**Background**

A rental firm lends welding equipment to workshops that weld long frames on rows of perforated steel tables. It needs a six-axis MIG welding cobot on a linear track. Units change hands often, are set up by people new to them, and get knocked, splashed with spatter and covered in grinding dust. The maker is a robot builder with its own machine shop.

**Goals**

- Carry 10 kg at the tool flange, with a reach of 1,300 mm.
- Travel at least 3.3 m along the tables, at 0.8 m/s or more.
- Weld at 150 A without a pause.
- Return the tool to a taught point within ±0.1 mm with the track at rest.
- Keep the torch within 0.5 mm of a taught line over the whole travel.
- Let a welder teach the path by leading the torch by hand.
- Drop the tool no more than 50 mm when power fails.

**Constraints**

- 1,000 units a year.
- Tables: 16 mm holes on a 50 mm grid, the first row 25 mm from the edge. Alongside the travel, take no more than 300 mm of table depth.
- The arm must also fit the firm's pedestals: four M8 screws on a 170 mm circle, and two 8 mm pins 120 mm apart, on a line 10 mm off the centre.
- Tool face to ISO 9409-1-50-4-M6. Hose packs join the wire feeder by a Euro central connector.
- The arm runs from the firm's control boxes: 48 V, 350 W in typical work, 615 W at most. Control box and weld supply stand apart.
- At most 180 kg complete, without those two. No piece longer than 5 m when taken apart for the lorry.
- Arm sealed to IP54.
- The shop's mills can't take a workpiece as long as the track. Final assembly is by hand.

# The design

## What a stretched arm asks of each axis

**1. The worst pose sets the joints.** The links are 612.7 and 571.55 mm, and the wrist adds 119.85, so the arm reaches 1,304 mm. There, 10 kg alone puts 10 × 9.81 × 1.304 = 128 N m on the shoulder. I allow 3.3 kg for the torch, its bracket and their share of the hose pack, on top of the payload.

| Axis | Needs (estimates) | Steady / peak |
|---|---|---|
| Base | 36 kg m² to 2.09 rad/s in 0.3 s: 251 N m | 300 / 330 N m |
| Shoulder | 292 N m | 300 / 330 N m |
| Elbow | 131 N m | 135 / 150 N m |
| Wrist 1, the worst wrist | 28 N m | 38 / 56 N m |
| Track | 75 kg × 5 m/s² = 375 N | 590 / 1,500 N |

## Six joints, one design

**2. Three sizes of one joint.** Barrels of 151, 120 and 90 mm serve base and shoulder, elbow, and wrists. Medium joints at the wrists would save a size. But mass grows with the cube of diameter, so each 2 kg wrist gains about 2.7 kg. Three of them at 1.2 m add 95 N m, far more than the shoulder has to spare.

**3. Strain wave gears, 101:1.** A planetary gear with 3 arcminutes of backlash lets the tool move 1.1 mm at full reach, against the ±0.1 mm asked.
- Large: 300 / 101 = 3.0 N m from a 4.8 N m motor.
- Medium: 135 / 101 = 1.3 from 2.
- Small: 38 / 101 = 0.38 from 0.85.

The spare covers gear losses. Crossed roller bearings, 142, 110 and 84 mm outside, take the tilting load. Gear life at these steady torques is to be tested.

**4. Measure at the output.** A tube turning with the output carries a 20-bit absolute ring to the rear. One step is 2π × 1,304 / 2²⁰ = 0.008 mm at full reach. The bus wires run inside the same tube.

**5. A pin brake that can slip.** A spring drops a 5 mm pin between the four teeth of a star on the motor shaft. The star is held by a wave washer and slips at about 490 N m at a large joint, so a knock doesn't break the gear. The price is free play. At a large joint, tooth and pin fill about 13° of the 90° from tooth to tooth, which leaves 77° / 101 = 0.76°.

**6. Screwed seams.** Twelve radial M5 screws join each large seam. At a radius of 69 mm, 330 N m puts 330 / 0.069 / 12 = 400 N on each. A rubber band covers the screws and presses on an acetal slide ring where the joint turns.

**7. Tubes for the long links.** The upper arm is a 108 mm tube with a 3 mm wall, 2.5 mm at its bored ends. There 330 N m gives 15 MPa before the pin holes' effect. Turned collars, bonded and pinned in, widen it to the joints.

## Four metres of straight line without a long mill

**8. A belt moves the carriage.** A screw with a 27 mm core, 3.7 m long and fixed at both ends, whirls at about 540 rpm. With a 32 mm lead that is 0.29 m/s, too slow. A 25 mm AT10 belt on 24 teeth moves 240 mm a turn, so 1 m/s needs 2,500 rpm through a 10:1 gearbox. At 1,500 N the pulley takes 57 N m, within the coupling's 60.

**9. One rail inside the beam.** Two rails need parallel seats over 4 m, which we can't mill. One size 30 roller rail is pushed against an extruded rib and screwed every 40 mm. Two long blocks share the roll: 165 N m over a 28 mm rail is 5.9 kN each.

**10. An extruded aluminium beam on fourteen supports.** Carried only at its ends, even a solid 100 mm square bar would sag 1.3 mm over 3.7 m under the moving 75 kg. Supports every 300 mm, six table holes, avoid that. Four M10 bolts, 30 mm long, come up through the table into each of them. With 4 mm washers and a table plate 11 to 16 mm thick, they reach 15 to 10 mm into the 15 mm support. Three supports are longer, and take two M10 bolts of 50 mm each from above, with nuts and a 4 mm washer at both ends, as the holes are 16 mm wide. All 62 bolts come in the box, with their washers and nuts. The beam weighs about 3,400 mm² × 4.27 m × 2.7 = 39 kg. In steel it would add 75 kg and break the mass limit.

**11. A steel strip over the slot.** It keeps grinding dust off the rail, and rises through the carriage above a 19 mm floor that carries the arm.

## Feeding wire and current to a moving torch

**12. The feeder rides behind the arm.** From the floor, the wire would be pushed through another half of the travel. Here the hose pack is 2.65 m. Its 25 mm² of copper carries 150 A at 6 A/mm².

**13. The hose pack stays outside.** At 16 mm it would fill the large joints' 17 mm wire tubes, and it can't pass the 12 and 9 mm ones farther out. A swivel clamp on the upper arm and two holders on the forearm guide it. Arm lead, weld cable, gas and feeder control come through an energy chain beside the table.

**14. A bracket to hold.** Its block carries the guiding and wire-inching buttons, and a force sensor sits behind the tool flange. A phenolic plate and bushes keep torch heat and stray current out of the arm.

## Making 1,000 a year

- Joint housings and elbow bend: A356, gravity die cast on sand cores, then milled. The bend's hollow is wider than its mouths' inner lands, so a solid core couldn't come out.
- Bearing plates, end housings, coupling housing: A380 die castings with draft; only seats, faces and holes are machined.
- Foot, collars, output flanges, hubs, shafts: turned.
- Beam, carriage, carriage caps, hose holders: 6063 extrusions, sawn. The short carriage is milled; the beam is only drilled and tapped in a jig.
- Joint caps and lead guides: injection moulded. Seam bands: compression moulded.
- Stop blocks, belt tensioners, track feet: sawn bar. End covers, brake stars and ferrite strap: laser cut, the strap then bent.
- Bought: gears, bearings, motors, encoders, rail, belt, servo, chain, feeder, torch, table bolts.

## Assembly and service

1. Build and test each joint alone: stator, shaft, bearing plate and brake from the rear; gear and output from the front; then encoders and board.
2. Bolt the beam to its supports. Add rail, carriage, ends, belt, drive and strip.
3. Fit the arm's lead in the foot on the bench. Set the foot on its plate, snap the ferrite onto the lead beside it, bolt the foot down and strap the ferrite.
4. Join the base and shoulder joints and set them on the foot. Then join the rest of the arm outward, threading wires at each step. Stretch on the bands and close the caps.
5. Add bracket, torch, feeder and hose pack.

A joint comes off by its seam screws. Plugged ports give access to belt tension and rail grease.

## Check against the brief

| Target | Verdict |
|---|---|
| 1,300 mm reach | Met: 1,304 mm |
| 10 kg | To be tested; shoulder and elbow have only 3% in hand at 1,304 mm, and turning the flange outward can use that up. The worst flange angle has to be worked out, and the joints strengthened or the wrists lightened to suit |
| 3.3 m travel | Met: 3.70 m between buffers |
| 0.8 m/s | Met: 1 m/s |
| 150 A without a pause | To be tested for heat |
| ±0.1 mm | To be tested |
| 0.5 mm along the track | Not shown: the rail seat stays as extruded, and a tilt of 0.014 mm across the 28 mm rail moves a torch 1 m away by 0.5 mm. Each track must be measured in place and corrected by the controller |
| Teaching by hand | To be tested with the torch; with 10 kg more on the flange, the force sensor is out of range and the arm can't be led |
| 50 mm drop | Open: free play alone can give about 30 mm over all joints. The shoulder's share is 17 mm; stopping it can slip the star and lower the tool by 17 × 292 / (490 − 292) = 25 mm more, before gear friction. The stars need more teeth |
| Table, tool and hose interfaces | Met: bolts on the 50 mm grid, four M6 on 50 mm, Euro central connector; a table plate thinner than 11 mm or thicker than 16 needs bolts of another length |
| Pedestals | Met: screws on 170 mm and pins 120 mm apart, 10 mm off the centre, fit, and the foot stands on a flat top. Under the foot, the ferrite would need a pocket 6.5 mm deep, so it sits on the lead outside. On the track, a strap holds it in a bed in the adapter plate against knocks. On a pedestal it is snapped on at least 60 mm from the foot, where the lead can rise by those 6.5 mm, and a hook-and-loop strap, not in the parts list yet, ties it to the pedestal |
| 300 mm of table | Met: 250 mm; the drive reaches 440 mm, but beyond the travel |
| 48 V, 350 W typical, 615 W at most | To be tested |
| 180 kg | Not settled: 166 kg by estimate, with 4 kg of leads and hose pack and 3 kg of table bolts, but without the track's servo amplifier and its cabinet, which have to be added |
| 5 m pieces | Met: 4.49 m with end housings on |
| IP54 | To be tested |
| 1,000 a year | Not shown: the processes suit it, but machine and hand hours for 6,000 joints have to be worked out; not costed |
| Newcomers, knocks, spatter, dust | To be tested: set-up with its 62 bolts, and the wear of strip, caps and hose pack |

Trade-offs, some still open:

- A large joint at 300 N m and 120°/s gives 628 W before losses, more than the box supplies. The controller slows such moves.
- 615 W is 12.8 A through 10 A plugs, so such peaks must be short. The controller takes the current's effective value over the last 10 s, and slows the arm to keep it within 10 A. From the 7.3 A of typical work, that allows 4 s at 12.8 A.
- The force sensor reads to 100 N and 10 N m. Torch, bracket, hose and 10 kg weigh up to 13.3 × 9.81 = 130 N, so it can't measure at full payload. Whether the firm wants to lead such loads is still to be asked; that takes a larger sensor. For teaching with the torch alone, the present one need only bear torch, bracket and hose: 3.3 × 9.81 = 32 N, or 6.1 N m if all of it hung at the torch's axis, 187 mm away. The 3.9 N m left allow a push of 21 N there. Its overload limits have still to be checked against the full payload in motion.
- With the hose pack on, base and wrists stay within half a turn of the working pose.
- At a full turn, some bus wires twist up to an estimated 1.7 times what is advised. Before release they need more free length, or their joints a limit of 360 / 1.7 = 210° each way.
- The M4 screws of the large bearing plates clamp only 3 mm, less than their diameter. Thread locker secures them, but the preload left after settling has to be worked out.
- The first large and medium housings are X-rayed at their thick places.

design.py (build123d, millimetres) builds the pieces and their assembly, and ends with product, the parts list, where each made piece names the folder of its shop programs. Part 1 of 5:

FILE: design.py
"""Six-axis welding cobot (1300 mm reach, 10 kg) on a belt-driven linear track."""
import math
from functools import cache

from build123d import *


# ---------------------------------------------------------------- axes and pose
SHOULDER_HEIGHT, UPPER_ARM, FOREARM = 180.7, 612.7, 571.55
SHOULDER_OFFSET, FOREARM_OFFSET, WRIST_OFFSET = 176, 39.3, 174.15
WRIST_LENGTH, FLANGE_LENGTH = 119.85, 116.55
HEADING, UPPER_SLOPE, FOREARM_SLOPE, WRIST_SLOPE, WRIST_ROLL, TOOL_TURN = -34, 85.5, -50, -31, 38, 25


# ---------------------------------------------------------------- joints, in three sizes
class Size:
    def __init__(self, **sizes):
        self.__dict__.update(sizes)


# A joint's pieces are drawn about z, with z = 0 in the seam at its output, +z toward the cap, +x toward the branch.
LARGE = Size(
    name="Large", d=151, low=81, branch=SHOULDER_OFFSET - 81, band=14, wall=4, blend=10,
    top=92, rim=59, cap_edge=9, cap_r=67.5, cap_angles=(30, 90, 150, 210, 270, 330),
    count=12, screw=5, sleeve=5, seam_screw=12, gear_screw=35, output_screw=35,
    frame=32, gear_d=142, gear_pcd=132, race_d=116, spline_d=110, spline_pcd=100, teeth_d=82, spline_w=17, roller_w=21,
    shaft=35, nose=32, nose_seal=42, bearing_d=47, bearing="6807", seal_d=42, gear_wall=7,
    tube=24, tube_bore=17, journal=20, tube_bearing="6704", tube_bearing_d=27,
    stator_d=115, gap_d=78, hub_d=63, seat_d=45, iron=60, stack=26, winding=9, washer_d=60, washer_t=0.6, waves=6,
    pin_r=42, ring_d=49, ear_r=64.5, ear_angles=(60, 120, 240, 300), ear_screw=4,
    board_r=55, post_r=50, window=24, window_rise=40, corner=8.5, sink_r=32)
MEDIUM = Size(
    name="Medium", d=120, low=64, branch=74, band=12, wall=3.5, blend=8,
    top=75, rim=47.5, cap_edge=8, cap_r=53, cap_angles=(45, 135, 225, 315),
    count=10, screw=4, sleeve=4, seam_screw=10, gear_screw=30, output_screw=30,
    frame=25, gear_d=110, gear_pcd=102, race_d=90, spline_d=85, spline_pcd=77, teeth_d=64, spline_w=14, roller_w=17,
    shaft=25, nose=22, nose_seal=30, bearing_d=37, bearing="6805", seal_d=32, gear_wall=6,
    tube=18, tube_bore=12, journal=15, tube_bearing="6702", tube_bearing_d=21,
    stator_d=94, gap_d=64, hub_d=52, seat_d=35, iron=49, stack=18, winding=7, washer_d=47, washer_t=0.5, waves=5,
    pin_r=33, ring_d=39, ear_r=52, ear_angles=(25, 115, 205, 295), ear_screw=3,
    board_r=45, post_r=40, window=20, window_rise=32, corner=6.5, sink_r=26.5)
SMALL = Size(
    name="Small", d=90, low=55, branch=WRIST_LENGTH - 55, band=9, wall=3.5, blend=6,
    top=60, rim=36.5, cap_edge=7, cap_r=39, cap_angles=(60, 180, 300),
    count=8, screw=3, sleeve=3, seam_screw=8, gear_screw=25, output_screw=20,
    frame=20, gear_d=84, gear_pcd=78, race_d=70, spline_d=69, spline_pcd=62, teeth_d=51, spline_w=10, roller_w=14,
    shaft=20, nose=18, nose_seal=26, bearing_d=32, bearing="6804", seal_d=28, gear_wall=5,
    tube=14, tube_bore=9, journal=12, tube_bearing="6701", tube_bearing_d=18,
    stator_d=68, gap_d=42, hub_d=34, seat_d=28, iron=42, stack=13, winding=6, washer_d=38, washer_t=0.6, waves=3,
    pin_r=26, ring_d=34, ear_r=37.5, ear_angles=(30, 150, 210, 330), ear_screw=3,
    board_r=33.5, post_r=29.5, window=22, window_rise=22, corner=4.5, sink_r=None)
SIZES = (LARGE, MEDIUM, SMALL)
JOINTS = (LARGE, LARGE, MEDIUM, SMALL, SMALL, SMALL)
LONG_BRANCH = WRIST_OFFSET - FOREARM_OFFSET - SMALL.low  # wrist 2
BEND_LEG = SHOULDER_OFFSET - FOREARM_OFFSET - MEDIUM.low

CLOSE, PLAY, SPIGOT_PLAY, PRESS, BOND = 0.02, 0.04, 0.08, 0.04, 0.1  # on the diameter: ground pilot (H6/h5), slip fit, large spigot (H7/f7), press fit, bonded seat
LIGHT_PRESS, PLASTIC_PRESS = 0.014, 0.09  # bearing seats (k5, N7), acetal in its bore
CAST_DRAFT, OUTER_DRAFT, CORE_DRAFT, CAST_WALL = 3, 0.7, 1.5, 3.5  # die castings: degrees on low faces, deep outer and deep inner ones
BAND_T, BAND_STRETCH, BAND_LIP, SLIDE_T = 1.5, 0.01, 0.4, 1.6
RIM_SLANT, GASKET_T, GASKET_FREE, CAP_WASHER = 15, 1, 1.5, 0.5
CAP_WALL, CAP_SEAT, CAP_BEAD, CAP_LIP, BOSS_R, NOSE_R, RIM_THREAD = 2.5, 5.5, 2, 0.8, 4, 3.2, 12.5
SEAL_W, BEARING_W, SHIM_T, STAR_T, STAR_TEETH, WASHER_T, WASHER_FREE, CLIP_T = 4, 7, 0.3, 2, 4, 1, 1.8, 1.5
PLATE_T, PILOT, POST, BOARD_T, BOARD_FLAT, RING_W = 5, 2, 15, 1.6, 4, 3
POST_ANGLES, LEAD_ANGLE, BRAKE_ANGLE, HEAD_ANGLES = (60, 180, 300), 97, 140, (215, 265)
PIN_D, PIN_STROKE, PIN_HEAD, POLE_GAP, SOLENOID_EARS, HEAD_EARS = 5, 2.5, 3.5, 0.3, 10.5, 6.5
SOLENOID, PIN_CONE, BRAKE_SPRING, COIL_OHMS = (16, 14), (5, 2.6, 3), (2.5, 0.2, 4), 18  # can; cone's foot, tip and height; spring's outside, wire and length
PIN_LAND = PIN_STROKE + PIN_HEAD
PIN_TOP = PIN_LAND + PIN_CONE[2]
PIN_BUSH, PIN_BOSS = (8, 8), 12  # DIN 179 A5x8: outside and length
SPLINE_PILOT, RING_PILOT, RING_PITCH, RING_THREAD = 2.5, 2, 0.5, 3.8
TUBE_BEARING_W, TUBE_BEARING_LAND, TUBE_BEARING_SEAT = 4, 2, 4.5
BOARD_HOLE, TIE_HOLE, SINK, SINK_SHIFT, SINK_HOLES, PAD_T = 12, 3, (10, 30), 4, 20, 1
PEG_D, PEG_HOLES, PEG_INSET = 3, 21.74, 1.95  # Molex Mega-Fit 2x3: the pegs of the large motor socket, and how far inside its middle they stand
BUS_CURRENT = 7.3  # amps, steady

for j in SIZES:  # heights along each joint's axis, from the seam
    j.r = j.d / 2
    j.spigot = j.d - 2 * (BAND_T + j.sleeve)
    j.bearing_seat, j.bearing_boss = j.bearing_d + CLOSE, j.bearing_d + (3.5 if j is SMALL else 5)
    j.roller_bore = j.teeth_d + 5
    j.gear = j.spline_w + j.roller_w + 4
    j.front = j.gear + SEAL_W + 1.5
    j.star = j.iron + j.stack + j.winding + 2
    j.plate = j.star + STAR_T + 4
    j.ledge, j.deck = j.plate + PILOT, j.plate + PLATE_T
    j.rings = (j.plate + 9.5, j.plate + 13.5)
    j.tube_step = j.rings[0] + RING_W - TUBE_BEARING_W
    j.board = j.deck + POST
    # Sockets on the drive board (radius, angle): power and bus at the wire tube and at the branch, motor, brake, two encoders.
    inset = 6 if j is SMALL else 9
    j.plugs = {"J1": (j.tube / 2 + 13, 178), "J2": (j.board_r - 13, 20), "J3": (j.tube / 2 + inset + 2, 325), "J4": (j.board_r - inset - 5, 346),
               "J5": (j.board_r - inset, LEAD_ANGLE), "J6": (j.board_r - 4.5, 152), "J7": (j.board_r - 4.5, 208), "J8": (j.board_r - 4.5, HEAD_ANGLES[1])}

# ---------------------------------------------------------------- foot, tubes, tool end
FOOT_D, FOOT_RIM, FOOT_PCD, FOOT_SEAT = 190, 17, 170, 13
FOOT_H = SHOULDER_HEIGHT - LARGE.low
FOOT_CEILING, FOOT_WEB, FOOT_BORE, FOOT_NOTCH = 68, 5, 132, 14
FOOT_POCKETS = ((87, 24), (82, 42), (76, 60), (FOOT_BORE / 2, FOOT_CEILING))  # radius and depth of the milled terraces
GLAND_HOLE, GLAND_FLANGE, GLAND_PCD, FOOT_EARTHS = 16, (32, 2.5), 25, (24, 42, 25)
CABLE_D, ARM_PLUG_D, FERRITE, FERRITE_X = 9, 27, (27, 32), 115  # the ferrite sits outside the foot, which so stands on any flat top
FERRITE_STRAP, FERRITE_HOLES = (54, 8, 1.5), 44  # the strap's length over its feet, width and thickness
FOOT_PIN_X, FOOT_PIN_SPAN, FOOT_SLOT, FOOT_RIB, FOOT_HOLLOW = 10, 120, 13, 21, 96
UPPER_D, FORE_D, TUBE_WALL, TUBE_LAP = 108, 86, 3, 25
TUBE_END_WALL, TUBE_PIN = 2.5, (5, 8)  # bored ends, and four flush pins that clock and lock each collar
COLLARS = {"shoulder": (LARGE, UPPER_D, 28), "upper elbow": (MEDIUM, UPPER_D, 22), "fore elbow": (MEDIUM, FORE_D, 22), "wrist": (SMALL, FORE_D, 8)}
UPPER_TUBE = UPPER_ARM - LARGE.branch - MEDIUM.branch - COLLARS["shoulder"][2] - COLLARS["upper elbow"][2]
FORE_TUBE = FOREARM - BEND_LEG - SMALL.branch - COLLARS["fore elbow"][2] - COLLARS["wrist"][2]
FLANGE_D, FLANGE_PCD, FLANGE_RECESS, FLANGE_STEP, FLANGE_T = 63, 50, 31.5, 6.5, 13  # ISO 9409-1-50-4-M6
TOOL_FACE = FLANGE_LENGTH - SMALL.low
SENSOR_H, SENSOR_PCD, SENSOR_PILOT, SENSOR_PIN, SENSOR_SLOT, TOOL_WEB, TOOL_BOARD_R = 12, 50, (24, 2.5), (4, 8), 2, 4, 38.5
TOOL_POST_R, TOOL_POST_ANGLES, TOOL_POST = 34.5, (30, 150, 270), 5
TOOL_PLUGS = {"J1": (26, 0), "J3": (14, 60), "J5": (17, 180), "J8": (13, 270)}  # power, bus, tool socket, force sensor
SOCKET_NETS = "AI0 AI1 DI1 DI0 TOOL24V DO1 DO0 GND"
TOOL_FLOOR = TOOL_FACE - FLANGE_T - SENSOR_H - TOOL_WEB
SOCKET_Z, SOCKET_FLAT, SOCKET_ANGLE = 17, 43, 180

# ---------------------------------------------------------------- torch and its lead
ADAPTER_H, ADAPTER_STEPS, NECK_PCD = 66, ((78, 12), (68, 40), (38, 66)), 24
BLOCK, BLOCK_CORNER, INSULATION_T, INSULATION_HOLES = (160, 44, 34), 5, 3, (153, 35)
LEDGE, RAISED, BLOCK_STEP = (-88, -22, 6, 9), (32, 18), 9  # the ledge's two ends, rise and thickness; where the raised block begins, and its rise
BUTTON_X, BUTTON_WELL, TORCH_Z, CLAMP_Y, CLAMP_T, CLAMP_SCREWS = -36, 25, 168, -4, 32, (-41, 48)
CLAMP_ENDS, CLAMP_JAWS, CLAMP_NOSE, CLAMP_SLIT, CLAMP_WINDOW = (-52, 70), (-23, 36), 32, 4, (42, 148, 24)  # the window's place and size
HEAD_SEAT, SCREW_BUSH = BLOCK[2] - 15, (8, 12.5, 2)  # depth of a screw's head; shank, flange and flange's thickness of its insulating bush
BUTTON_BODY, BUTTON_FLOOR, BUTTON_POCKET = 12, 5, ((-74, -17), (-50, -17), (-50, -2), (-25, -2), (-25, 18), (-74, 18))
BUTTON_GLANDS, BUTTON_GLAND_Z, BUTTON_GLAND_STUD, BUTTON_GLAND_L = (-55, -69), 16, 5, 15
TORCH_D, NOZZLE_D, TORCH_REAR, TORCH_TIP = 26, 28, -53, 120
SLEEVE_ENDS, SLEEVE_BORE, NOZZLE_SEAT, BODY_D, BODY_HEAD, BODY_END = (-36, 64), 18, 50, 14, -39, 66
CERAMIC_SPIGOT, DISC_SPRING, DISC_ROOM = 10, (23.7, 14.3, 0.4, 0.9), 0.6  # the spring's outside, bore, thickness and free height
INCH_X, TORCH_COLLAR, BOOT_END = -63, (32, 6), -103
BUTTON_LEAD_D = 3.5
LEAD_D = 5  # the thin lead on the arm serves the button that inches the wire
LEAD_OUTLET, LEAD_LOOP, LEAD_LOOP_PITCH = (-30, 200), 120, 10  # where it leaves the feeder's front; its slack, laid in one turn behind the base
HOSE_D = 16  # hose pack for 180 A without a pause: liner, gas tube 5.5 x 8, 25 mm2 of copper and a jacket of 2.8
FITTING_L, LINER_D = 22, 3.5
SWIVEL_BALL, SWIVEL_AT, SWIVEL_EYE = 14, 79, 99  # the ball, and how far it and the hose pack stand from the upper arm's axis
FEEDER, FEEDER_X, FEEDER_Y, FEEDER_HOLES, TORCH_PLUG_L = (130, 400, 240), -85, 500, (50, 320), 110  # rides behind the arm
SHELF, SHELF_X, TAIL_X, SHELF_FROM, SHELF_LAP, SHELF_HOLES = (100, 566, 20), -70, -59, 119, 60, (50, 34)
STRAP_W, STRAP_T, EYE_T, TONGUE, TONGUE_W, TONGUE_LIP = 16, 2, 12, 3, 14, 3
TONGUE_END = EYE_T + STRAP_W + 1 + TONGUE_LIP
CLIP_EYE, CLIP_D, CLIP_WALL, CLIP_DRAFT, SHUT_OFF = 69, 24, 3, 1, 4
HOLDER_EYE, HOLDER_D, HOLDER_T, HOLDER_BORE, HOLDER_FOOT, HOLDER_SLIT, HOLDER_SCREW = 78, 54, 34, 32, 36, 2, 57
STRAP_SLOT, INSERT_SQUEEZE, INSERT_COLLAR, HOSE_WAY, LEAD_WAY = (22, 5), 0.6, 2, -3.5, 9.5  # the two ways lie so far off the insert's axis

# ---------------------------------------------------------------- track
TRACK_X, BEAM_W, BEAM_H, BEAM_FROM, BEAM_L = -30, 100, 100, -1035, 4270
FEET, FEET_FROM, FEET_PITCH, FEET_T, FEET_W, FEET_L, SLEEPER_L = 14, -760, 300, 15, 80, 250, 104
TABLE_GRID = 50
BEAM_SCREW_X, BEAM_SCREW_Z, BEAM_SLOT, BEAM_LIP, STRIP_W, STRIP_T = 42, 44, 44, 4, 52, 0.25
STRIP_RISE, STRIP_CREST, TAPE_T, WIPER_W, WIPER_H = 22, 119, 1, 5, 5.5
STRIP_RAMP, RAMP_SLOPE, RAMP_FOOT = (66, 20, 58), 20, BEAM_H + 2.3  # a slanted slot: length, width, depth
RAIL_SEAT, RAIL_W, RAIL_H, RAIL_L, RAIL_PITCH, RAIL_PLAY = 29, 28, 26, 4080, 40, 0.5  # size 30 roller guide
GUIDE_W, GUIDE_L, GUIDE_H, GUIDE_Y, GUIDE_HOLES, GUIDE_EDGE = 60, 135, 45, 72, (40, 60), 5  # its long blocks
CARRIAGE_L, CARRIAGE_TOP, END_CAP, CARRIAGE_HOLES = 360, 155, 30, (76, 208)
DECK_X, DECK_L, DECK_T = (-98, 152), 230, 25
END_L, AXLE_Y, PULLEY_D, PULLEY_TEETH, BELT_W, BELT_T, REDUCER_PCD = 110, 48, 74.55, 24, 25, 2, 100  # AT10 belt
BELT_Z = (BEAM_H + PULLEY_D) / 2
TENSIONER, TENSION_CHEEK, TENSION_GAP, TENSION_HOLES, BELT_CORDS, TOOTH_GAP = (66, 60, 20), 6, 6, 53, 0.9, (24, 8, 2.5)
BELT_PITCH, HELD_TEETH, TOOTH_SHIFT = 10, 6, 2  # the teeth lie this far toward the carriage, behind a thick end wall
TENSION_PIN, TENSION_PIN_SEAT, TENSION_PIN_DROP = (6, 40), 14, 8
CLAMP_W, CLAMP_H, CLAMP_NIP, CLAMP_HOLES = 42, 6, 0.3, (34, 40)
BUFFER_L, STOP_H, STOP_T, STOP_NOSE, STOP_HOLES, STOP_SEAT, GUIDE_SEAT = 60, 45, 20, 15, 66, 12.5, 7
GREASE_AT, GREASE_Z, PORT_L = 2700, 62, 12  # where the carriage parks for greasing
BELL_W, BELL_L, BELL_FLOOR, BELL_BORE, BELL_PLAY, REDUCER_PILOT, REDUCER_SHAFT = 90, 90, 4, 72, 0.14, 80, 40
ROLLER_Y, ROLLER_Z, ROLLER_D, ROLLER_W = 1900, 93, 50, 100  # carries the chain's upper run on the far half of the travel
SWITCH_L, SWITCH_GAP, LUG_T = 45, 2, 1
END_ROOM = STOP_NOSE + BUFFER_L + END_CAP + CARRIAGE_L / 2
TRAVEL = (BEAM_FROM + END_ROOM, BEAM_FROM + BEAM_L - END_ROOM)
CHAIN_X, CHAIN_W, CHAIN_H, CHAIN_PITCH, CHAIN_FROM, CHAIN_LINKS, CHAIN_END = 106, 93, 35, 46, 50, (20, 7, 41), 48
CHAIN_R = CHAIN_PITCH / 2 / math.sin(math.pi / 2 / CHAIN_LINKS[1])
CHAIN_HOLES, CHAIN_FLOOR, CHAIN_CHEEK, CHAIN_PIN = 56, 7, 8, 10
CHAIN_TO = CHAIN_FROM + (CHAIN_LINKS[2] - CHAIN_LINKS[0]) * CHAIN_PITCH
TRAY_X, TRAY_W, TRAY_H, TRAY_L, TRAY_FROM, TRAY_WIRE, TRAY_CLIP_X = 115, 150, 60, 1500, -1260, 4, 170
BRACKET_W, BRACKET_T, BRACKET_L, BRACKET_HOLES = 80, 5, 175, 50
TRAY_Z, TRAY_FLOOR = BRACKET_T, (10, 45, 65)
CHAIN_Z = TRAY_Z + TRAY_WIRE + CHAIN_H / 2 + 2 * CHAIN_R
BASE_Z = CHAIN_Z + CHAIN_H / 2 + DECK_T
BEAM_Z = BASE_Z - DECK_T - CARRIAGE_TOP  # the feet lie on a welding table, and the tray hangs beside its edge

PITCH = {2.5: 0.45, 3: 0.5, 4: 0.7, 5: 0.8, 6: 1, 8: 1.25, 10: 1.5}
HEAD = {2.5: 4.5, 3: 5.5, 4: 7, 5: 8.5, 6: 10, 8: 13}
KEY = {2.5: 2, 3: 2.5, 4: 3, 5: 4, 6: 5, 8: 6}
UP = (Align.CENTER, Align.CENTER, Align.MIN)
DOWN = (Align.CENTER, Align.CENTER, Align.MAX)
FLIP = Rot(180, 0, 0)


# ================================================================ features
def frame(origin, x, z):
    return Location(Plane(origin, x, z))


def outline(points):
    """A polygon's corners; a third number chamfers that corner."""
    corners = []
    for before, here, after in zip([points[-1], *points], points, [*points[1:], points[0]]):
        at = Vector(*here[:2])
        corners += [at + (Vector(*p[:2]) - at).normalized() * here[2] for p in (before, after)] if len(here) > 2 else [at]
    return corners


def section(points, plane=Plane.XZ):
    return plane * Face(Wire.make_polygon(outline(points)))


def turned(points):
    """A solid of revolution through (radius, height) corners."""
    with BuildPart() as part:
        revolve(section(points), Axis.Z)
    return part.part


def ring(bore, outside, z, height):
    return turned([(bore / 2, z), (outside / 2, z), (outside / 2, z + height), (bore / 2, z + height)])


def lobed(radius, boss_circle, angles, boss, corner):
    """A round pocket into which bosses stand, with rounded corners beside them."""
    half = math.degrees(math.acos(((radius - corner) ** 2 + boss_circle ** 2 - (boss + corner) ** 2) / (2 * boss_circle * (radius - corner))))
    at = lambda r, angle: Vector(r, 0).rotate(Axis.Z, angle)
    arcs = []
    for angle, following in zip(angles, [*angles[1:], angles[0] + 360]):
        flanks = []
        for side in (angle - half, angle + half):
            centre, wall = at(radius - corner, side), at(radius, side)
            flanks.append(centre + (at(boss_circle, angle) - centre).normalized() * corner)
            arcs.append((wall, centre + (wall + flanks[-1] - centre * 2).normalized() * corner, flanks[-1]))
        arcs.append((flanks[0], at(boss_circle - boss, angle), flanks[1]))
        arcs.append((at(radius, angle + half), at(radius, (angle + following) / 2), at(radius, following - half)))
    return Face(Wire([Edge.make_three_point_arc(*arc) for arc in arcs]))


def spaced(count, start=0):
    return [start + 360 * k / count for k in range(count)]


def around(radius, angles, z, facing=Location()):
    """Hole mouths on a circle; each one's z points out of the hole."""
    return [Rot(0, 0, a) * Pos(radius, 0, z) * facing for a in angles]


def grid(across, along, z, x=0, y=0, facing=Location()):
    return [Pos(x + u, y + v, z) * facing for u in sorted({-across / 2, across / 2}) for v in sorted({-along / 2, along / 2})]


def sunk(spots, depth):
    return [spot * Pos(0, 0, -depth) for spot in spots]


def drill(spots, d, depth):
    with Locations(*spots):
        Cylinder(d / 2, depth, align=DOWN, mode=Mode.SUBTRACT)


def tap(spots, d, depth):
    """A blind thread, its core drilled two pitches deeper."""
    drill(spots, d, depth)
    drill(spots, round(d - PITCH[d], 2), depth + 2 * PITCH[d])


def lead_in(spots, d, size=0.5):
    with Locations(*spots):
        Cone(d / 2 - size, d / 2 + size, 2 * size, align=DOWN, mode=Mode.SUBTRACT)


def seam_spots(j, radius):
    return around(radius, spaced(j.count, 180 / j.count), -j.band / 2, Rot(0, 90, 0))


def seam_heads(j):
    return seam_spots(j, j.r - BAND_T - 0.25)


def sleeve(j, mouth):
    """The female half of a seam: bore, seat for the band, and countersunk radial holes."""
    with Locations(mouth):
        add(turned([(0, -j.band), (j.spigot / 2, -j.band), (j.spigot / 2, -0.4), (j.spigot / 2 + 0.4, 0), (0, 0)]), mode=Mode.SUBTRACT)
        add(ring(j.d - 2 * BAND_T, j.d + j.blend, -j.band, j.band), mode=Mode.SUBTRACT)
    drill([mouth * s for s in seam_spots(j, j.r)], j.screw + 0.2, BAND_T + j.sleeve + 1)
    with Locations(*sunk([mouth * s for s in seam_heads(j)], -0.5)):
        Cone(j.screw / 2, 1.12 * j.screw + 0.5, 0.62 * j.screw + 0.5, align=DOWN, mode=Mode.SUBTRACT)


# ================================================================ standard parts
@cache
def make_screw(d, length, head="cap"):
    with BuildPart() as part:
        tip = [(0, -length), (d / 2, -length, 0.12 * d)]
        rim = {"cap": [(d / 2, 0), (HEAD[d] / 2, 0), (HEAD[d] / 2, d, 0.1 * d), (0, d)],
               "button": [(d / 2, 0), (0.95 * d, 0), (0.95 * d, 0.1 * d), (0.75 * d, 0.35 * d), (0.42 * d, 0.55 * d), (0, 0.55 * d)],
               "sunk": [(d / 2, -0.62 * d), (1.12 * d, 0), (0, 0)], "set": [(d / 2, 0), (0, 0)]}[head]
        revolve(section(tip + rim), Axis.Z)
        with BuildSketch(Plane.XY.offset(rim[-1][1])):
            RegularPolygon(KEY[d] / 2 * {"cap": 1, "set": 0.625}.get(head, 0.8), 6, major_radius=False)
        extrude(amount=-d * (0.55 if head == "cap" else 0.35), mode=Mode.SUBTRACT)
    return part.part


def make_dowel(d, length):
    return turned([(0, 0), (d / 2, 0, d / 10), (d / 2, length, d / 10), (0, length)])


def make_washer(bore, outside, thickness):
    return ring(bore, outside, 0, thickness)


def make_nut(d, flats, height):
    with BuildPart() as part:
        with BuildSketch():
            RegularPolygon(flats / 2, 6, major_radius=False)
            Circle(d / 2, mode=Mode.SUBTRACT)
        extrude(amount=height)
    return part.part


def ball_row(radius, width):
    """The balls, which hold the two rings together, as one ridge."""
    ball = 1.5 if width > TUBE_BEARING_W else 0.8
    return [(radius, width / 2 - ball), (radius + ball, width / 2), (radius, width / 2 + ball)]


def make_inner_ring(bore, width, land=3.8):
    outside = (bore + land) / 2
    return turned([(bore / 2, 0), (outside, 0), *ball_row(outside, width), (outside, width), (bore / 2, width)])


def make_outer_ring(bore, outside, width, land=3.8):
    inside = (bore + land) / 2 + 0.25
    return turned([(inside, 0), (outside / 2, 0, 0.3), (outside / 2, width, 0.3), (inside, width), *ball_row(inside, width)[::-1]])


def make_standoff(height, stud):
    with BuildPart() as part:
        with BuildSketch():
            RegularPolygon(2.5, 6, major_radius=False)
        extrude(amount=height)
        Cylinder(1.5, stud, align=DOWN)
        drill([Pos(0, 0, height)], 3, min(7, height - 0.8))
    return part.part


# ================================================================ joint: housing, cap, seals
def rim_plane(j, lift=0):
    """The slanted plane in which housing and cap part."""
    return Plane(Pos(0, 0, j.low + j.rim + lift / math.cos(math.radians(RIM_SLANT))) * Rot(0, -RIM_SLANT, 0))


def branch_mouth(j, branch=None):
    return Pos(branch or j.branch, 0, j.low) * Rot(0, 90, 0)


def gear_spots(j, z):
    return around(j.gear_pcd / 2, spaced(j.count, 180 / j.count), z, FLIP)


def output_spots(j, z):
    return around(j.spline_pcd / 2, spaced(j.count), z, FLIP)


def ear_spots(j, z):
    return around(j.ear_r, j.ear_angles, z)


def rim_height(j, angle):
    return j.low + j.rim + j.cap_r * math.cos(math.radians(angle)) * math.tan(math.radians(RIM_SLANT))


def rim_spots(j):
    return [around(j.cap_r, [a], rim_height(j, a) + 0.5)[0] for a in j.cap_angles]


def cap_screw_length(j, angle):
    return next(n for n in (16, 20, 25, 35, 40, 50) if n >= j.low + j.top - CAP_SEAT - rim_height(j, angle) + 5.5)


def room_plan(j):
    """The room under the cap, between the bosses of the cap screws."""
    return lobed(j.r - j.wall, j.cap_r, j.cap_angles, BOSS_R - 0.25, j.corner)


@cache
def tee(d, blend):
    """The outer body: barrel and branch, blended, about the point where their axes meet."""
    with BuildPart() as part:
        Cylinder(d / 2, 2 * d, rotation=(0, 0, 180))
        with BuildSketch(Plane.YZ):
            Circle(d / 2 - 0.4)
        extrude(amount=d + 10)
        fillet([e for e in part.edges() if e.geom_type not in (GeomType.LINE, GeomType.CIRCLE)], blend)
    return part.part


def branch_room(j, length):
    """The cored hollow of the branch; its floor is the barrel's wall."""
    with BuildPart() as part:
        with BuildSketch(Plane.YZ.offset(0.7 * j.r)):
            with Locations((0, j.low)):
                Circle(j.spigot / 2 - 3)
        extrude(amount=length - 0.7 * j.r)
        Cylinder(j.r, 2 * j.d, align=UP, rotation=(0, 0, 180), mode=Mode.SUBTRACT)
    return part.part


def housing_bore(j):
    """Gear seat, seal seat, bearing seat and stator seat, from the output end."""
    gear, seal, bearing, stator = j.gear_d / 2, j.seal_d / 2, j.bearing_seat / 2, j.stator_d / 2
    floor, hub = j.gear + j.gear_wall, j.front + BEARING_W
    return [(0, SLIDE_T), (gear + 0.4, SLIDE_T), (gear, SLIDE_T + 0.4), (gear, j.gear), (seal, j.gear, 0.4), (seal, j.gear + SEAL_W),
            (seal - 1, j.gear + SEAL_W), (seal - 1, j.front), (bearing, j.front), (bearing, hub, 0.4), (bearing + 4, hub), (bearing + 4, floor),
            (stator - 1.5, floor), (stator - 1.5, j.iron), (stator, j.iron), (stator, j.ledge - 0.4), (stator + 0.4, j.ledge), (0, j.ledge)]


@cache
def make_housing(j, branch=None):
    branch = branch or j.branch
    with BuildPart() as part:
        with Locations((0, 0, j.low)):
            add(tee(j.d, j.blend))
        split(bisect_by=Plane.XY.offset(SLIDE_T))
        split(bisect_by=Plane.YZ.offset(branch), keep=Keep.BOTTOM)
        split(bisect_by=rim_plane(j), keep=Keep.BOTTOM)
        add(branch_room(j, branch), mode=Mode.SUBTRACT)
        revolve(section(housing_bore(j)), Axis.Z, mode=Mode.SUBTRACT)
        extrude(Pos(0, 0, j.ledge) * room_plan(j), j.d, (0, 0, 1), mode=Mode.SUBTRACT)
        with BuildSketch(Plane.YZ.offset(j.stator_d / 2 + 3.5)):  # way for the wires
            with Locations((0, j.low + j.window_rise / 2)):
                SlotCenterToCenter(j.window_rise, j.window, rotation=90)
        extrude(amount=j.r, mode=Mode.SUBTRACT)
        sleeve(j, branch_mouth(j, branch))
        tap(gear_spots(j, j.gear), j.screw, j.gear_screw - j.roller_w - 1.5)
        tap(ear_spots(j, j.ledge), j.ear_screw, 8.5)
        tap(rim_spots(j), 3, RIM_THREAD)
    return part.part


def cap_body(j, inset):
    """The cap's dome, or the room in it, drafted one degree."""
    top, radius = j.low + j.top - inset, j.r - 0.3 - inset
    with BuildPart() as part:
        revolve(section([(0, j.low), (radius + (top - j.low) * math.tan(math.radians(1)), j.low), (radius, top), (0, top)]), Axis.Z)
        fillet(part.edges().sort_by(Axis.Z)[-1], j.cap_edge - inset)
    return part.part


def rim_ring(j, radius, lift):
    with BuildSketch(rim_plane(j, lift)) as oval:
        Ellipse(radius / math.cos(math.radians(RIM_SLANT)), radius)
    return oval.sketch


def notch(width, z):
    with BuildSketch(Plane.XY.offset(z)) as plan:
        with Locations((8, 0)):
            SlotCenterToCenter(16, width)
    return plan.sketch


@cache
def make_cap(j):
    seat = j.low + j.top - CAP_SEAT
    spots = around(j.cap_r, j.cap_angles, seat)
    with BuildPart() as recess:
        loft([notch(6.4, 0), notch(7.2, CAP_SEAT + 1)])
    with BuildPart() as pad:
        loft([notch(9.8, -2), notch(10.6, CAP_SEAT)])
        loft([notch(2 * BOSS_R - 1.2, -50), notch(2 * BOSS_R, -1)])
    with BuildPart() as bosses:
        with Locations(*spots):
            add(pad.part)
        add(cap_body(j, CAP_WALL / 2), mode=Mode.INTERSECT)
    with BuildPart() as gap:  # the bosses' noses land on the housing, and leave the gasket this room
        loft([rim_ring(j, j.r + 0.4, -1), rim_ring(j, j.r + 0.25, GASKET_T)])
        drill(spots, 2 * NOSE_R, j.top)
    with BuildPart() as part:
        add(cap_body(j, 0))
        split(bisect_by=rim_plane(j, GASKET_T / 2))
        loft([rim_ring(j, j.r + CAP_BEAD, GASKET_T - CAP_LIP), rim_ring(j, j.r + CAP_BEAD - 0.1, 3), rim_ring(j, j.r - 1, 5.5)], ruled=True)
        add(cap_body(j, CAP_WALL), mode=Mode.SUBTRACT)
        add(bosses.part.split(rim_plane(j)))
        add(gap.part, mode=Mode.SUBTRACT)
        with Locations(*spots):
            add(recess.part, mode=Mode.SUBTRACT)
            Cone(2.2, 1.7, 52, align=DOWN, mode=Mode.SUBTRACT)
    return part.part


def make_gasket(j):
    """Closed-cell foam, drawn free; the cap squeezes it by a third."""
    stretch = 1 / math.cos(math.radians(RIM_SLANT))
    with BuildPart() as part:
        with BuildSketch():
            Ellipse((j.r - 0.1) * stretch, j.r - 0.1)
            Ellipse((j.r - j.wall) * stretch, j.r - j.wall, mode=Mode.SUBTRACT)
            with Locations(*[(s.position.X * stretch + 0.1, s.position.Y) for s in rim_spots(j)]):
                Circle(NOSE_R + 0.2, mode=Mode.SUBTRACT)
        extrude(amount=GASKET_FREE)
    return part.part


def make_band(j):
    """Its bore is drawn as moulded, before it is stretched on; its edge presses on the slide ring."""
    return ring((j.d - 2 * BAND_T) * (1 - BAND_STRETCH), j.d, -j.band, j.band + BAND_LIP)


def make_slide_ring(j):
    seat = (j.gear_d + PLASTIC_PRESS) / 2
    return turned([(seat - 1.5, 0.15), (j.r - 0.2, 0.15), (j.r - 0.2, SLIDE_T), (seat, SLIDE_T), (seat, 5, 0.4), (seat - 1.5, 5)])


# ================================================================ joint: gear and output
def make_flexspline(j):
    cup, brim, edge = j.teeth_d / 2 - 0.1, j.race_d / 2 + 0.5, (j.gear_d - CLOSE) / 2
    with BuildPart() as part:
        revolve(section([(cup - 0.7, 1), (cup, 1), (cup, j.gear - 1.7), (brim, j.gear - 1.7), (brim, j.gear - 3), (edge, j.gear - 3),
                         (edge, j.gear, 0.3), (brim, j.gear), (brim, j.gear - 1), (cup - 0.7, j.gear - 1)]), Axis.Z)
        drill(gear_spots(j, 0), j.screw + 0.4, j.gear)
    return part.part


def make_circular_spline(j):
    """Its ground spigot centres it, and the output flange with it, in the roller bearing's inner ring."""
    teeth, rim, pilot, top = j.teeth_d / 2, (j.spline_d - PLAY) / 2, (j.roller_bore - CLOSE) / 2, j.spline_w + SPLINE_PILOT
    with BuildPart() as part:
        revolve(section([(teeth, 0), (rim, 0), (rim, j.spline_w), (pilot, j.spline_w), (pilot, top, 0.3), (teeth + 0.5, top), (teeth + 0.5, j.spline_w), (teeth, j.spline_w)]), Axis.Z)
        drill(output_spots(j, 0), j.screw + 0.4, j.spline_w)
    return part.part


def make_wave_generator(j):
    bore, cam, top = j.nose / 2, j.teeth_d / 2 - 0.9, j.spline_w - 1
    return turned([(bore, 2), (bore + 4, 2), (bore + 5, 3.5), (cam - 7, 3.5), (cam - 6, 2), (cam, 2, 0.4), (cam, top, 0.4), (bore, top, 0.5)])


def raceway(j, gap):
    middle, roller = j.spline_w + j.roller_w / 2 + 0.5, (j.gear_pcd - j.race_d - j.screw) / 2 - 1.2
    return [(j.race_d / 2 + gap + r, middle + z * roller) for r, z in ((0, -1), (roller, 0), (0, 1))]


def make_roller_inner(j):
    low, high, bore = j.spline_w, j.spline_w + j.roller_w, j.roller_bore / 2
    with BuildPart() as part:
        revolve(section([(bore, low, 0.3), (j.race_d / 2, low), *raceway(j, 0), (j.race_d / 2, high), (bore, high, 1)]), Axis.Z)
        drill(output_spots(j, low), j.screw, j.roller_w - 4)
    return part.part


def make_roller_outer(j):
    low, high, edge = j.spline_w + 1, j.gear - 3, (j.gear_d - CLOSE) / 2
    with BuildPart() as part:
        revolve(section([(edge, low), (j.race_d / 2 + 0.06, low), *raceway(j, 0.06), (j.race_d / 2 + 0.06, high), (edge, high, 0.3)]), Axis.Z)
        drill(gear_spots(j, 0), j.screw + 0.4, j.gear)
    return part.part


def make_output_flange(j):
    rim, pilot, seal, tube = (j.spigot - SPIGOT_PLAY) / 2, j.spline_d / 2, j.nose_seal / 2, j.tube / 2 + 0.25
    with BuildPart() as part:
        revolve(section([(tube, -j.band, 0.5), (rim, -j.band, 0.8), (rim, 0), (pilot + 2, 0), (pilot + 2, 2), (pilot, 2, 0.4), (pilot, 0),
                         (seal, 0, 0.4), (seal, -SEAL_W), (tube, -SEAL_W)]), Axis.Z)
        drill(output_spots(j, -j.band), j.screw + 0.4, j.band)
        drill(output_spots(j, -j.band), HEAD[j.screw] + 0.5, j.screw + 0.5)
        tap(seam_spots(j, rim), j.screw, j.seam_screw - j.sleeve + 2)
    return part.part


def make_wire_tube(j):
    """Keeps the wires off the motor shaft, and brings the output's angle to the rear. There it runs in a ball bearing, which the encoder ring clamps against its shoulder."""
    bore, seat, end = j.tube_bore / 2, j.tube / 2 + 0.25 - PLAY / 2, j.rings[1] + RING_PILOT + RING_W
    r, journal = (j.journal + TUBE_BEARING_LAND) / 2, (j.journal - CLOSE) / 2
    return turned([(bore, -j.band - 1.5, 1), (seat + 2, -j.band - 1.5), (seat + 2, -j.band), (seat, -j.band), (seat, -SEAL_W - 0.6),
                   (r, -SEAL_W), (r, j.tube_step), (journal, j.tube_step), (journal, end, 0.3), (bore, end, 0.3)])


def make_tube_bearing_outer(j):
    """Set in the motor shaft's end with retaining compound, where the inner ring places it."""
    return make_outer_ring(j.journal, j.tube_bearing_d, TUBE_BEARING_W, TUBE_BEARING_LAND)


def make_tube_bearing_inner(j):
    return make_inner_ring(j.journal, TUBE_BEARING_W, TUBE_BEARING_LAND)


def make_seal(bore, outside):
    r, rim = bore / 2, (outside + PLASTIC_PRESS) / 2
    return turned([(r + 0.8, 0), (rim, 0, 0.5), (rim, SEAL_W), (rim - 1, SEAL_W), (rim - 1, 1.2), (r + 1.5, 1.2), (r + 1.2, 3.4), (r, 3.2), (r, 2.2)])


# ================================================================ joint: motor, brake, encoders
def make_shaft(j):
    r, bore, end = (j.shaft + LIGHT_PRESS) / 2, j.tube / 2 + 0.5, j.rings[0] + RING_W
    nose, hub, seat = (j.nose + PRESS) / 2, (j.shaft + 2 + PRESS) / 2, (j.tube_bearing_d + CLOSE) / 2
    return turned([(bore, 0.6 - SEAL_W), (nose, 0.6 - SEAL_W, 0.5), (nose, j.spline_w - 1), (r, j.spline_w - 1, 0.3), (r, j.front + BEARING_W),
                   (r + 1.8, j.front + BEARING_W), (r + 1.8, j.iron), (hub, j.iron), (hub, j.plate, 0.3), (r, j.plate),
                   (r, end, 0.4), (seat, end, 0.3), (seat, end - TUBE_BEARING_SEAT), (bore, end - TUBE_BEARING_SEAT)])


def hub_spots(j, radius):
    """Two set screws hold the hub when heat eases its press fit."""
    return around(radius, (90, 270), (j.iron + j.stack + j.star - WASHER_T) / 2, Rot(0, 90, 0))


def make_hub(j):
    bore, rotor, seat, clip = j.shaft / 2 + 1, (j.hub_d - PLAY) / 2, j.seat_d / 2, j.star + STAR_T
    with BuildPart() as part:
        revolve(section([(bore, j.iron, 0.3), (rotor, j.iron, 0.5), (rotor, j.iron + j.stack), (rotor + 2, j.iron + j.stack), (rotor + 2, j.star - WASHER_T),
                         (seat, j.star - WASHER_T), (seat, clip), (seat - 0.8, clip), (seat - 0.8, clip + CLIP_T), (seat, clip + CLIP_T),
                         (seat, j.plate - 0.5, 0.4), (bore, j.plate - 0.5)]), Axis.Z)
        drill(hub_spots(j, rotor + 2), 3, rotor + 3 - bore)
    return part.part


def make_rotor(j):
    with BuildPart() as part:
        add(ring(j.hub_d, j.gap_d - 1, j.iron, j.stack))
        with Locations(*around(j.gap_d / 2, spaced(14), j.iron)):
            Box(5, 1.2, j.stack, align=UP, mode=Mode.SUBTRACT)
    return part.part


def make_stator(j):
    bore, back, low, high = j.gap_d / 2, (j.stator_d - BOND) / 2, j.iron, j.iron + j.stack
    return turned([(bore, low), (bore + 1.5, low), (bore + 1.5, low - j.winding, 1.5), (back - 2, low - j.winding, 1.5), (back - 2, low), (back, low),
                   (back, high), (back - 1, high), (back - 1, high + j.winding, 1), (bore + 1.5, high + j.winding, 1.5), (bore + 1.5, high), (bore, high)])


def make_star(j):
    """Light, so that its tapered teeth take the blow on the brake pin as springs; it then slips on the hub against the wave washer."""
    with BuildPart() as part:
        with BuildSketch() as plan:
            Circle(j.washer_d / 2 + 0.5)
            with PolarLocations(0, STAR_TEETH):
                Polygon((j.washer_d / 2 - 1, -5.5), (j.pin_r + 1.5, -2), (j.pin_r + 1.5, 2), (j.washer_d / 2 - 1, 5.5), align=None)
            fillet(plan.vertices(), 1.5)
            Circle(j.seat_d / 2 + 0.1, mode=Mode.SUBTRACT)
        extrude(amount=STAR_T)
    return part.part


def make_wave_washer(j):
    """Drawn 0.2 into the star that it presses. The large joints slip at about 490 N m, the elbow at 180, the wrists at 50."""
    rise = (WASHER_T + 0.2 - j.washer_t) / 2
    crests = [Edge.make_spline([Vector(d / 2, 0, rise * (1 + math.cos(math.radians(j.waves * a)))).rotate(Axis.Z, a) for a in spaced(8 * j.waves)], periodic=True)
              for d in (j.seat_d + 0.4, j.washer_d)]
    with BuildPart() as part:
        extrude(Face.make_surface_from_curves(*crests), j.washer_t, (0, 0, 1))
    return part.part


def make_snap_ring(j):
    with BuildPart() as part:
        add(ring(j.seat_d - 1.6, j.seat_d + 6, 0, CLIP_T))
        with Locations((j.seat_d / 2, 0)):
            Box(12, 3, CLIP_T, align=UP, mode=Mode.SUBTRACT)
    return part.part


def brake_place(j):
    return around(j.pin_r, [BRAKE_ANGLE], j.deck)[0]


def head_places(j):
    return around(j.ring_d / 2 + 6, HEAD_ANGLES, j.deck)


def deck_spots(j):
    """Screws of the solenoid and of the two read heads."""
    return [place * Pos(0, way * ears, 0) for place, ears in zip([brake_place(j), *head_places(j)], (SOLENOID_EARS, HEAD_EARS, HEAD_EARS)) for way in (-1, 1)]


def sink_places(j):
    """Under the bridge of each heavy drive."""
    return [Rot(0, 0, LEAD_ANGLE) * Pos(j.sink_r, -SINK_SHIFT, j.deck)] if j.sink_r else []


def sink_spots(j):
    return [place * spot for place in sink_places(j) for spot in grid(0, SINK_HOLES, -PLATE_T, facing=FLIP)]


def make_heat_block():
    """Leads the bridge's heat from the board into the bearing plate and the housing."""
    with BuildPart() as part:
        Box(*SINK, POST - PAD_T, align=UP)
        tap(grid(0, SINK_HOLES, 0, facing=FLIP), 3, 7)
    return part.part


def make_gap_pad():
    """Drawn free; the board squeezes it by a sixth."""
    with BuildPart() as part:
        Box(*SINK, 1.2 * PAD_T, align=UP)
    return part.part


def lead_slot(j):
    with BuildSketch() as plan:
        with Locations(*around(j.stator_d / 2 + 3, [LEAD_ANGLE], 0)):
            RectangleRounded(20, 14 if j is LARGE else 12, 3.2)
    return plan.sketch


def plate_plan(j):
    with BuildSketch() as plan:
        Circle(j.stator_d / 2 + 0.8)
        with Locations(*around(j.ear_r - 5, j.ear_angles, 0)):
            SlotCenterToCenter(10, 2 * j.ear_screw + 1)
        fillet([v for v in plan.vertices() if abs(math.hypot(v.X, v.Y) - j.stator_d / 2 - 0.8) < 0.01 and abs(v.Y) > 0.01], 3.2)
    return plan.sketch


def plate_body(j):
    """The faces that stay as cast: deck with ears and lead slot, and the bosses of bearing and brake pin."""
    lean, boss, pilot, top = math.tan(math.radians(CAST_DRAFT)), j.bearing_boss / 2, (j.stator_d - SPIGOT_PLAY) / 2, j.plate + BEARING_W + 1.5
    with BuildPart() as part:
        extrude(Pos(0, 0, j.ledge) * plate_plan(j), PLATE_T - PILOT)
        draft(part.faces().sort_by(Axis.Z)[1:-1], Plane.XY.offset(j.ledge), CAST_DRAFT)
        revolve(section([(0, j.plate), (pilot, j.plate, 0.3), (pilot, j.deck), (boss + (top - j.deck) * lean, j.deck), (boss, top), (0, top)]), Axis.Z)
        extrude(Pos(0, 0, j.plate) * lead_slot(j), PLATE_T, taper=-CAST_DRAFT, mode=Mode.SUBTRACT)
        with Locations(brake_place(j)):
            Cone(PIN_BOSS / 2, PIN_BOSS / 2 + PIN_BUSH[1] * lean, PIN_BUSH[1], align=DOWN)
    return part.part


def make_bearing_plate(j):
    seat, floor, top = j.bearing_seat / 2, j.plate + BEARING_W + SHIM_T, j.plate + BEARING_W + 1.5
    with BuildPart() as part:
        add(plate_body(j))
        revolve(section([(0, j.plate), (seat + 0.3, j.plate), (seat, j.plate + 0.3), (seat, floor), (seat - 2.5, floor), (seat - 2.5, top), (0, top)]), Axis.Z, mode=Mode.SUBTRACT)
        drill(ear_spots(j, j.deck), j.ear_screw + 0.4, PLATE_T)
        drill(around(j.post_r, POST_ANGLES, j.deck), 3, PLATE_T)
        drill(deck_spots(j), 2.5, PLATE_T)
        drill([brake_place(j)], *PIN_BUSH)
        if j.sink_r:
            drill(sink_spots(j), 3.4, PLATE_T)
    return part.part


def make_shim(j):
    """Picked from 0.1 to 0.5 thick, it takes up the shaft's end play."""
    return ring(j.bearing_d - 5, j.bearing_d - 0.1, 0, SHIM_T)

def make_solenoid():
    """Its pole is a hollow cone. With 8 W (515 ampere-turns) it pulls the dropped pin with 2.2 N, and 1.4 N at 80 C, against the spring's 0.5; 1 W holds 1.5 N against 0.9."""
    (can, height), (foot, tip, _), length, side = SOLENOID, PIN_CONE, BRAKE_SPRING[2], 0.1
    with BuildPart() as part:
        with BuildSketch():
            SlotCenterToCenter(2 * SOLENOID_EARS, 6, rotation=90)
        extrude(amount=1.5)
        Cylinder(can / 2, height, align=UP)
        revolve(section([(0, 0), (3 + side, 0), (3 + side, PIN_LAND + POLE_GAP), (foot / 2 + side, PIN_LAND + POLE_GAP), (tip / 2 + side, PIN_TOP + POLE_GAP),
                         (tip / 2 + side, PIN_TOP + length), (0, PIN_TOP + length)]), Axis.Z, mode=Mode.SUBTRACT)
        drill(grid(0, 2 * SOLENOID_EARS, 1.5), 2.9, 1.5)
    return part.part


def make_brake_pin():
    """Drawn pulled in. Its soft, coned head is the solenoid's armature, with a pip for the spring; the drive backs the star off it before it is lifted."""
    r, end, (foot, tip, _) = (PIN_D - 0.06) / 2, -PIN_BUSH[1] - 0.5, PIN_CONE
    return turned([(0, end), (r, end, 0.3), (r, PIN_STROKE), (3, PIN_STROKE), (3, PIN_LAND), (foot / 2, PIN_LAND), (tip / 2, PIN_TOP),
                   (0.9, PIN_TOP), (0.9, PIN_TOP + 1, 0.2), (0, PIN_TOP + 1)])


def make_pin_bush():
    """Hardened; guides the pin down to 1 mm above the star."""
    r, length = (PIN_BUSH[0] + 0.03) / 2, PIN_BUSH[1]
    return turned([(PIN_D / 2, -length), (r, -length, 0.4), (r, 0), (PIN_D / 2, 0)])


def make_pole_shim():
    """Brass; keeps the pin off the pole, so that no remanence holds it up."""
    return ring(PIN_CONE[0] + 0.2, 6.1, PIN_LAND, POLE_GAP)


def make_brake_spring():
    outside, wire, length = BRAKE_SPRING
    return ring(outside - 2 * wire, outside, 0, length)


def make_read_head(level):
    top = SMALL.rings[level] + RING_W - SMALL.deck
    with BuildPart() as part:
        with BuildSketch():
            SlotCenterToCenter(2 * HEAD_EARS, 6, rotation=90)
        extrude(amount=1.5)
        extrude(section([(-3, 0), (3, 0), (3, top), (-5.6, top), (-5.6, top - RING_W), (-3, top - RING_W)]), 4, both=True)
        drill(grid(0, 2 * HEAD_EARS, 1.5), 2.9, 1.5)
    return part.part


def make_encoder_ring(j, level):
    """Its hub centres on a pilot and screws on against an inner ring: the motor's against the shaft's rear bearing, the output's against the wire tube's."""
    r, rim, land = (j.shaft, j.journal)[level] / 2, j.ring_d / 2, (1.8, TUBE_BEARING_LAND / 2)[level]
    pilot, foot, top = r + PLAY / 2, (j.plate + BEARING_W, j.tube_step + TUBE_BEARING_W)[level] - j.rings[level], RING_PILOT + RING_W
    with BuildPart() as part:
        revolve(section([(pilot, foot), (r + land, foot), (r + land, 0), (rim, 0), (rim, RING_W),
                         *([(r + 3, RING_W), (r + 3, top), (r, top), (r, RING_PILOT), (pilot, RING_PILOT)] if level else [(r, RING_W), (r, 0), (pilot, 0)])]), Axis.Z)
        drill(around(rim - 4, (0, 180), RING_W), 2, 2)
    return part.part


def tie_place(j):
    """The bus wires are tied to the board's flat edge through this hole."""
    return Pos(j.board_r - BOARD_FLAT - 3.5, 0, BOARD_T)


def make_board_grommet():
    """Grips the bus wires in the middle of the board, clear of the turning wire tube."""
    r = BOARD_HOLE / 2
    return turned([(2.2, -0.8, 0.6), (r + 1.5, -0.8), (r + 1.5, 0), (r, 0), (r, BOARD_T), (r + 1.5, BOARD_T), (r + 1.5, BOARD_T + 1.5, 0.8), (2.2, BOARD_T + 1.5, 0.6)])


def make_board(j):
    with BuildPart() as part:
        with BuildSketch():
            Circle(j.board_r)
            with Locations((j.board_r, 0)):
                Rectangle(2 * BOARD_FLAT, j.d, mode=Mode.SUBTRACT)
            Circle(BOARD_HOLE / 2, mode=Mode.SUBTRACT)
        extrude(amount=BOARD_T)
        drill([tie_place(j)], TIE_HOLE, BOARD_T)
        drill(around(j.post_r, POST_ANGLES, BOARD_T), 3.2, BOARD_T)
        if j is LARGE:
            drill([Rot(0, 0, LEAD_ANGLE) * spot for spot in grid(0, PEG_HOLES, BOARD_T, x=j.plugs["J5"][0] - PEG_INSET)], PEG_D, BOARD_T)
    return part.part


# ================================================================ foot, tubes, elbow bend
def foot_bolts(z):
    return around(FOOT_PCD / 2, spaced(4, 45), z)


def foot_pins(facing=Location()):
    return grid(0, FOOT_PIN_SPAN, 0, x=FOOT_PIN_X, facing=facing)


def foot_pocket(radius):
    """A terrace of the underside, between the bolts' bosses and the pins' ribs."""
    with BuildSketch() as plan:
        Circle(radius)
        with Locations(*foot_bolts(0)):
            Circle(12, mode=Mode.SUBTRACT)
        with Locations(*grid(0, FOOT_D, 0, x=FOOT_PIN_X)):
            SlotCenterToCenter(FOOT_D - FOOT_PIN_SPAN, FOOT_RIB, rotation=90, mode=Mode.SUBTRACT)
    return Face(plan.face().outer_wire().offset_2d(-10.5).offset_2d(10.5))


def foot_scallop():
    """The flared way down to a bolt, about the bolt's axis."""
    with BuildSketch() as plan:
        Polygon((-12, 0), (30, -35), (30, 35), align=None)
        fillet(plan.vertices().sort_by(Axis.X)[0], 8.2)
    return plan.sketch


GLAND_SPOTS = around(GLAND_PCD / 2, (25, 205), FOOT_CEILING, FLIP)
FOOT_EARTH_SPOTS = grid(*FOOT_EARTHS[:2], FOOT_CEILING + FOOT_WEB, x=FOOT_EARTHS[2])  # bare threads; the last takes the lead's earth core


def make_foot():
    j, bore, hollow, web = LARGE, FOOT_BORE / 2, FOOT_HOLLOW / 2, FOOT_CEILING + FOOT_WEB
    hole, slot = foot_pins(FLIP)
    with BuildPart() as part:
        revolve(section([(hollow, 0), (FOOT_D / 2, 0, 0.5), (FOOT_D / 2, FOOT_RIM), (j.r, FOOT_H - j.band), (j.r, FOOT_H), (bore, FOOT_H),
                         (bore, web), (GLAND_HOLE / 2, web), (GLAND_HOLE / 2, FOOT_CEILING), (hollow, FOOT_CEILING)]), Axis.Z)
        sleeve(j, Pos(0, 0, FOOT_H))
        for radius, depth in FOOT_POCKETS:
            extrude(foot_pocket(radius), depth, (0, 0, 1), mode=Mode.SUBTRACT)
        for spot in foot_bolts(FOOT_SEAT + 8):
            extrude(spot * foot_scallop(), FOOT_H, mode=Mode.SUBTRACT)
        drill(foot_bolts(FOOT_SEAT + 8), 13.5, 8)
        drill(foot_bolts(FOOT_SEAT), 8.5, FOOT_SEAT)
        drill(GLAND_SPOTS, 3, FOOT_WEB)
        drill(FOOT_EARTH_SPOTS, 4, FOOT_WEB)
        drill([hole], 8, 10)
        drill([hole], 7.8, 11)
        with BuildSketch(Plane(slot)):
            SlotOverall(FOOT_SLOT, 8, rotation=90)
        extrude(amount=-10, mode=Mode.SUBTRACT)
        with Locations((FOOT_D / 2, 0)):
            Box(30, FOOT_NOTCH, FOOT_NOTCH, align=UP, mode=Mode.SUBTRACT)
    return part.part


def make_gland():
    """Grips the jacket in its nut, and the screen in a spring ring behind it."""
    (flange, thick), bore, pilot = GLAND_FLANGE, CABLE_D / 2, GLAND_HOLE / 2 - 0.1
    with BuildPart() as part:
        revolve(section([(6.5, -2), (pilot, -2, 0.4), (pilot, 0), (flange / 2, 0), (flange / 2, thick, 0.4), (7, thick), (7, 17), (5.5, 19), (bore, 19), (bore, 2), (6.5, 2)]), Axis.Z)
        with BuildSketch(Plane.XY.offset(thick), Plane.XY.offset(11)):
            RegularPolygon(7.5, 6, major_radius=False, rotation=5)
            Circle(6, mode=Mode.SUBTRACT)
        extrude(amount=5)
        drill([FLIP * Pos(0, 0, -FOOT_CEILING - thick) * s for s in GLAND_SPOTS], 3.4, thick)
    return part.part


def make_ferrite():
    """Two half cores in a hinged shell, snapped round the lead."""
    r, half = FERRITE[0] / 2, FERRITE[1] / 2
    with BuildPart() as part:
        revolve(section([(CABLE_D / 2, -half, 2), (r, -half, 1), (r, half, 1), (CABLE_D / 2, half, 2)]), Axis.Z)
        with Locations(*[(-r, 0, z) for z in (-half / 2, half / 2)]):
            Box(3, 6, 5)
    return part.part


def make_notch_grommet():
    inner, outer = FOOT_POCKETS[0][0] - 0.5, FOOT_D / 2
    with BuildPart() as part:
        with Locations(((inner + outer) / 2, 0)):
            Box(outer - inner, FOOT_NOTCH, FOOT_NOTCH, align=UP)
        with Locations((inner - 1, 0), (outer + 1, 0)):
            Box(2, FOOT_NOTCH + 4, FOOT_NOTCH + 2, align=UP)
        drill([Pos(outer + 2, 0, FOOT_NOTCH / 2) * Rot(0, 90, 0)], CABLE_D, FOOT_D / 4)
    return part.part


def tube_pin_spots(d, z):
    return around(d / 2, spaced(4, 45), z, Rot(0, 90, 0))


def tube_pins(d, length):
    return tube_pin_spots(d, TUBE_LAP / 2) + tube_pin_spots(d, length - TUBE_LAP / 2)
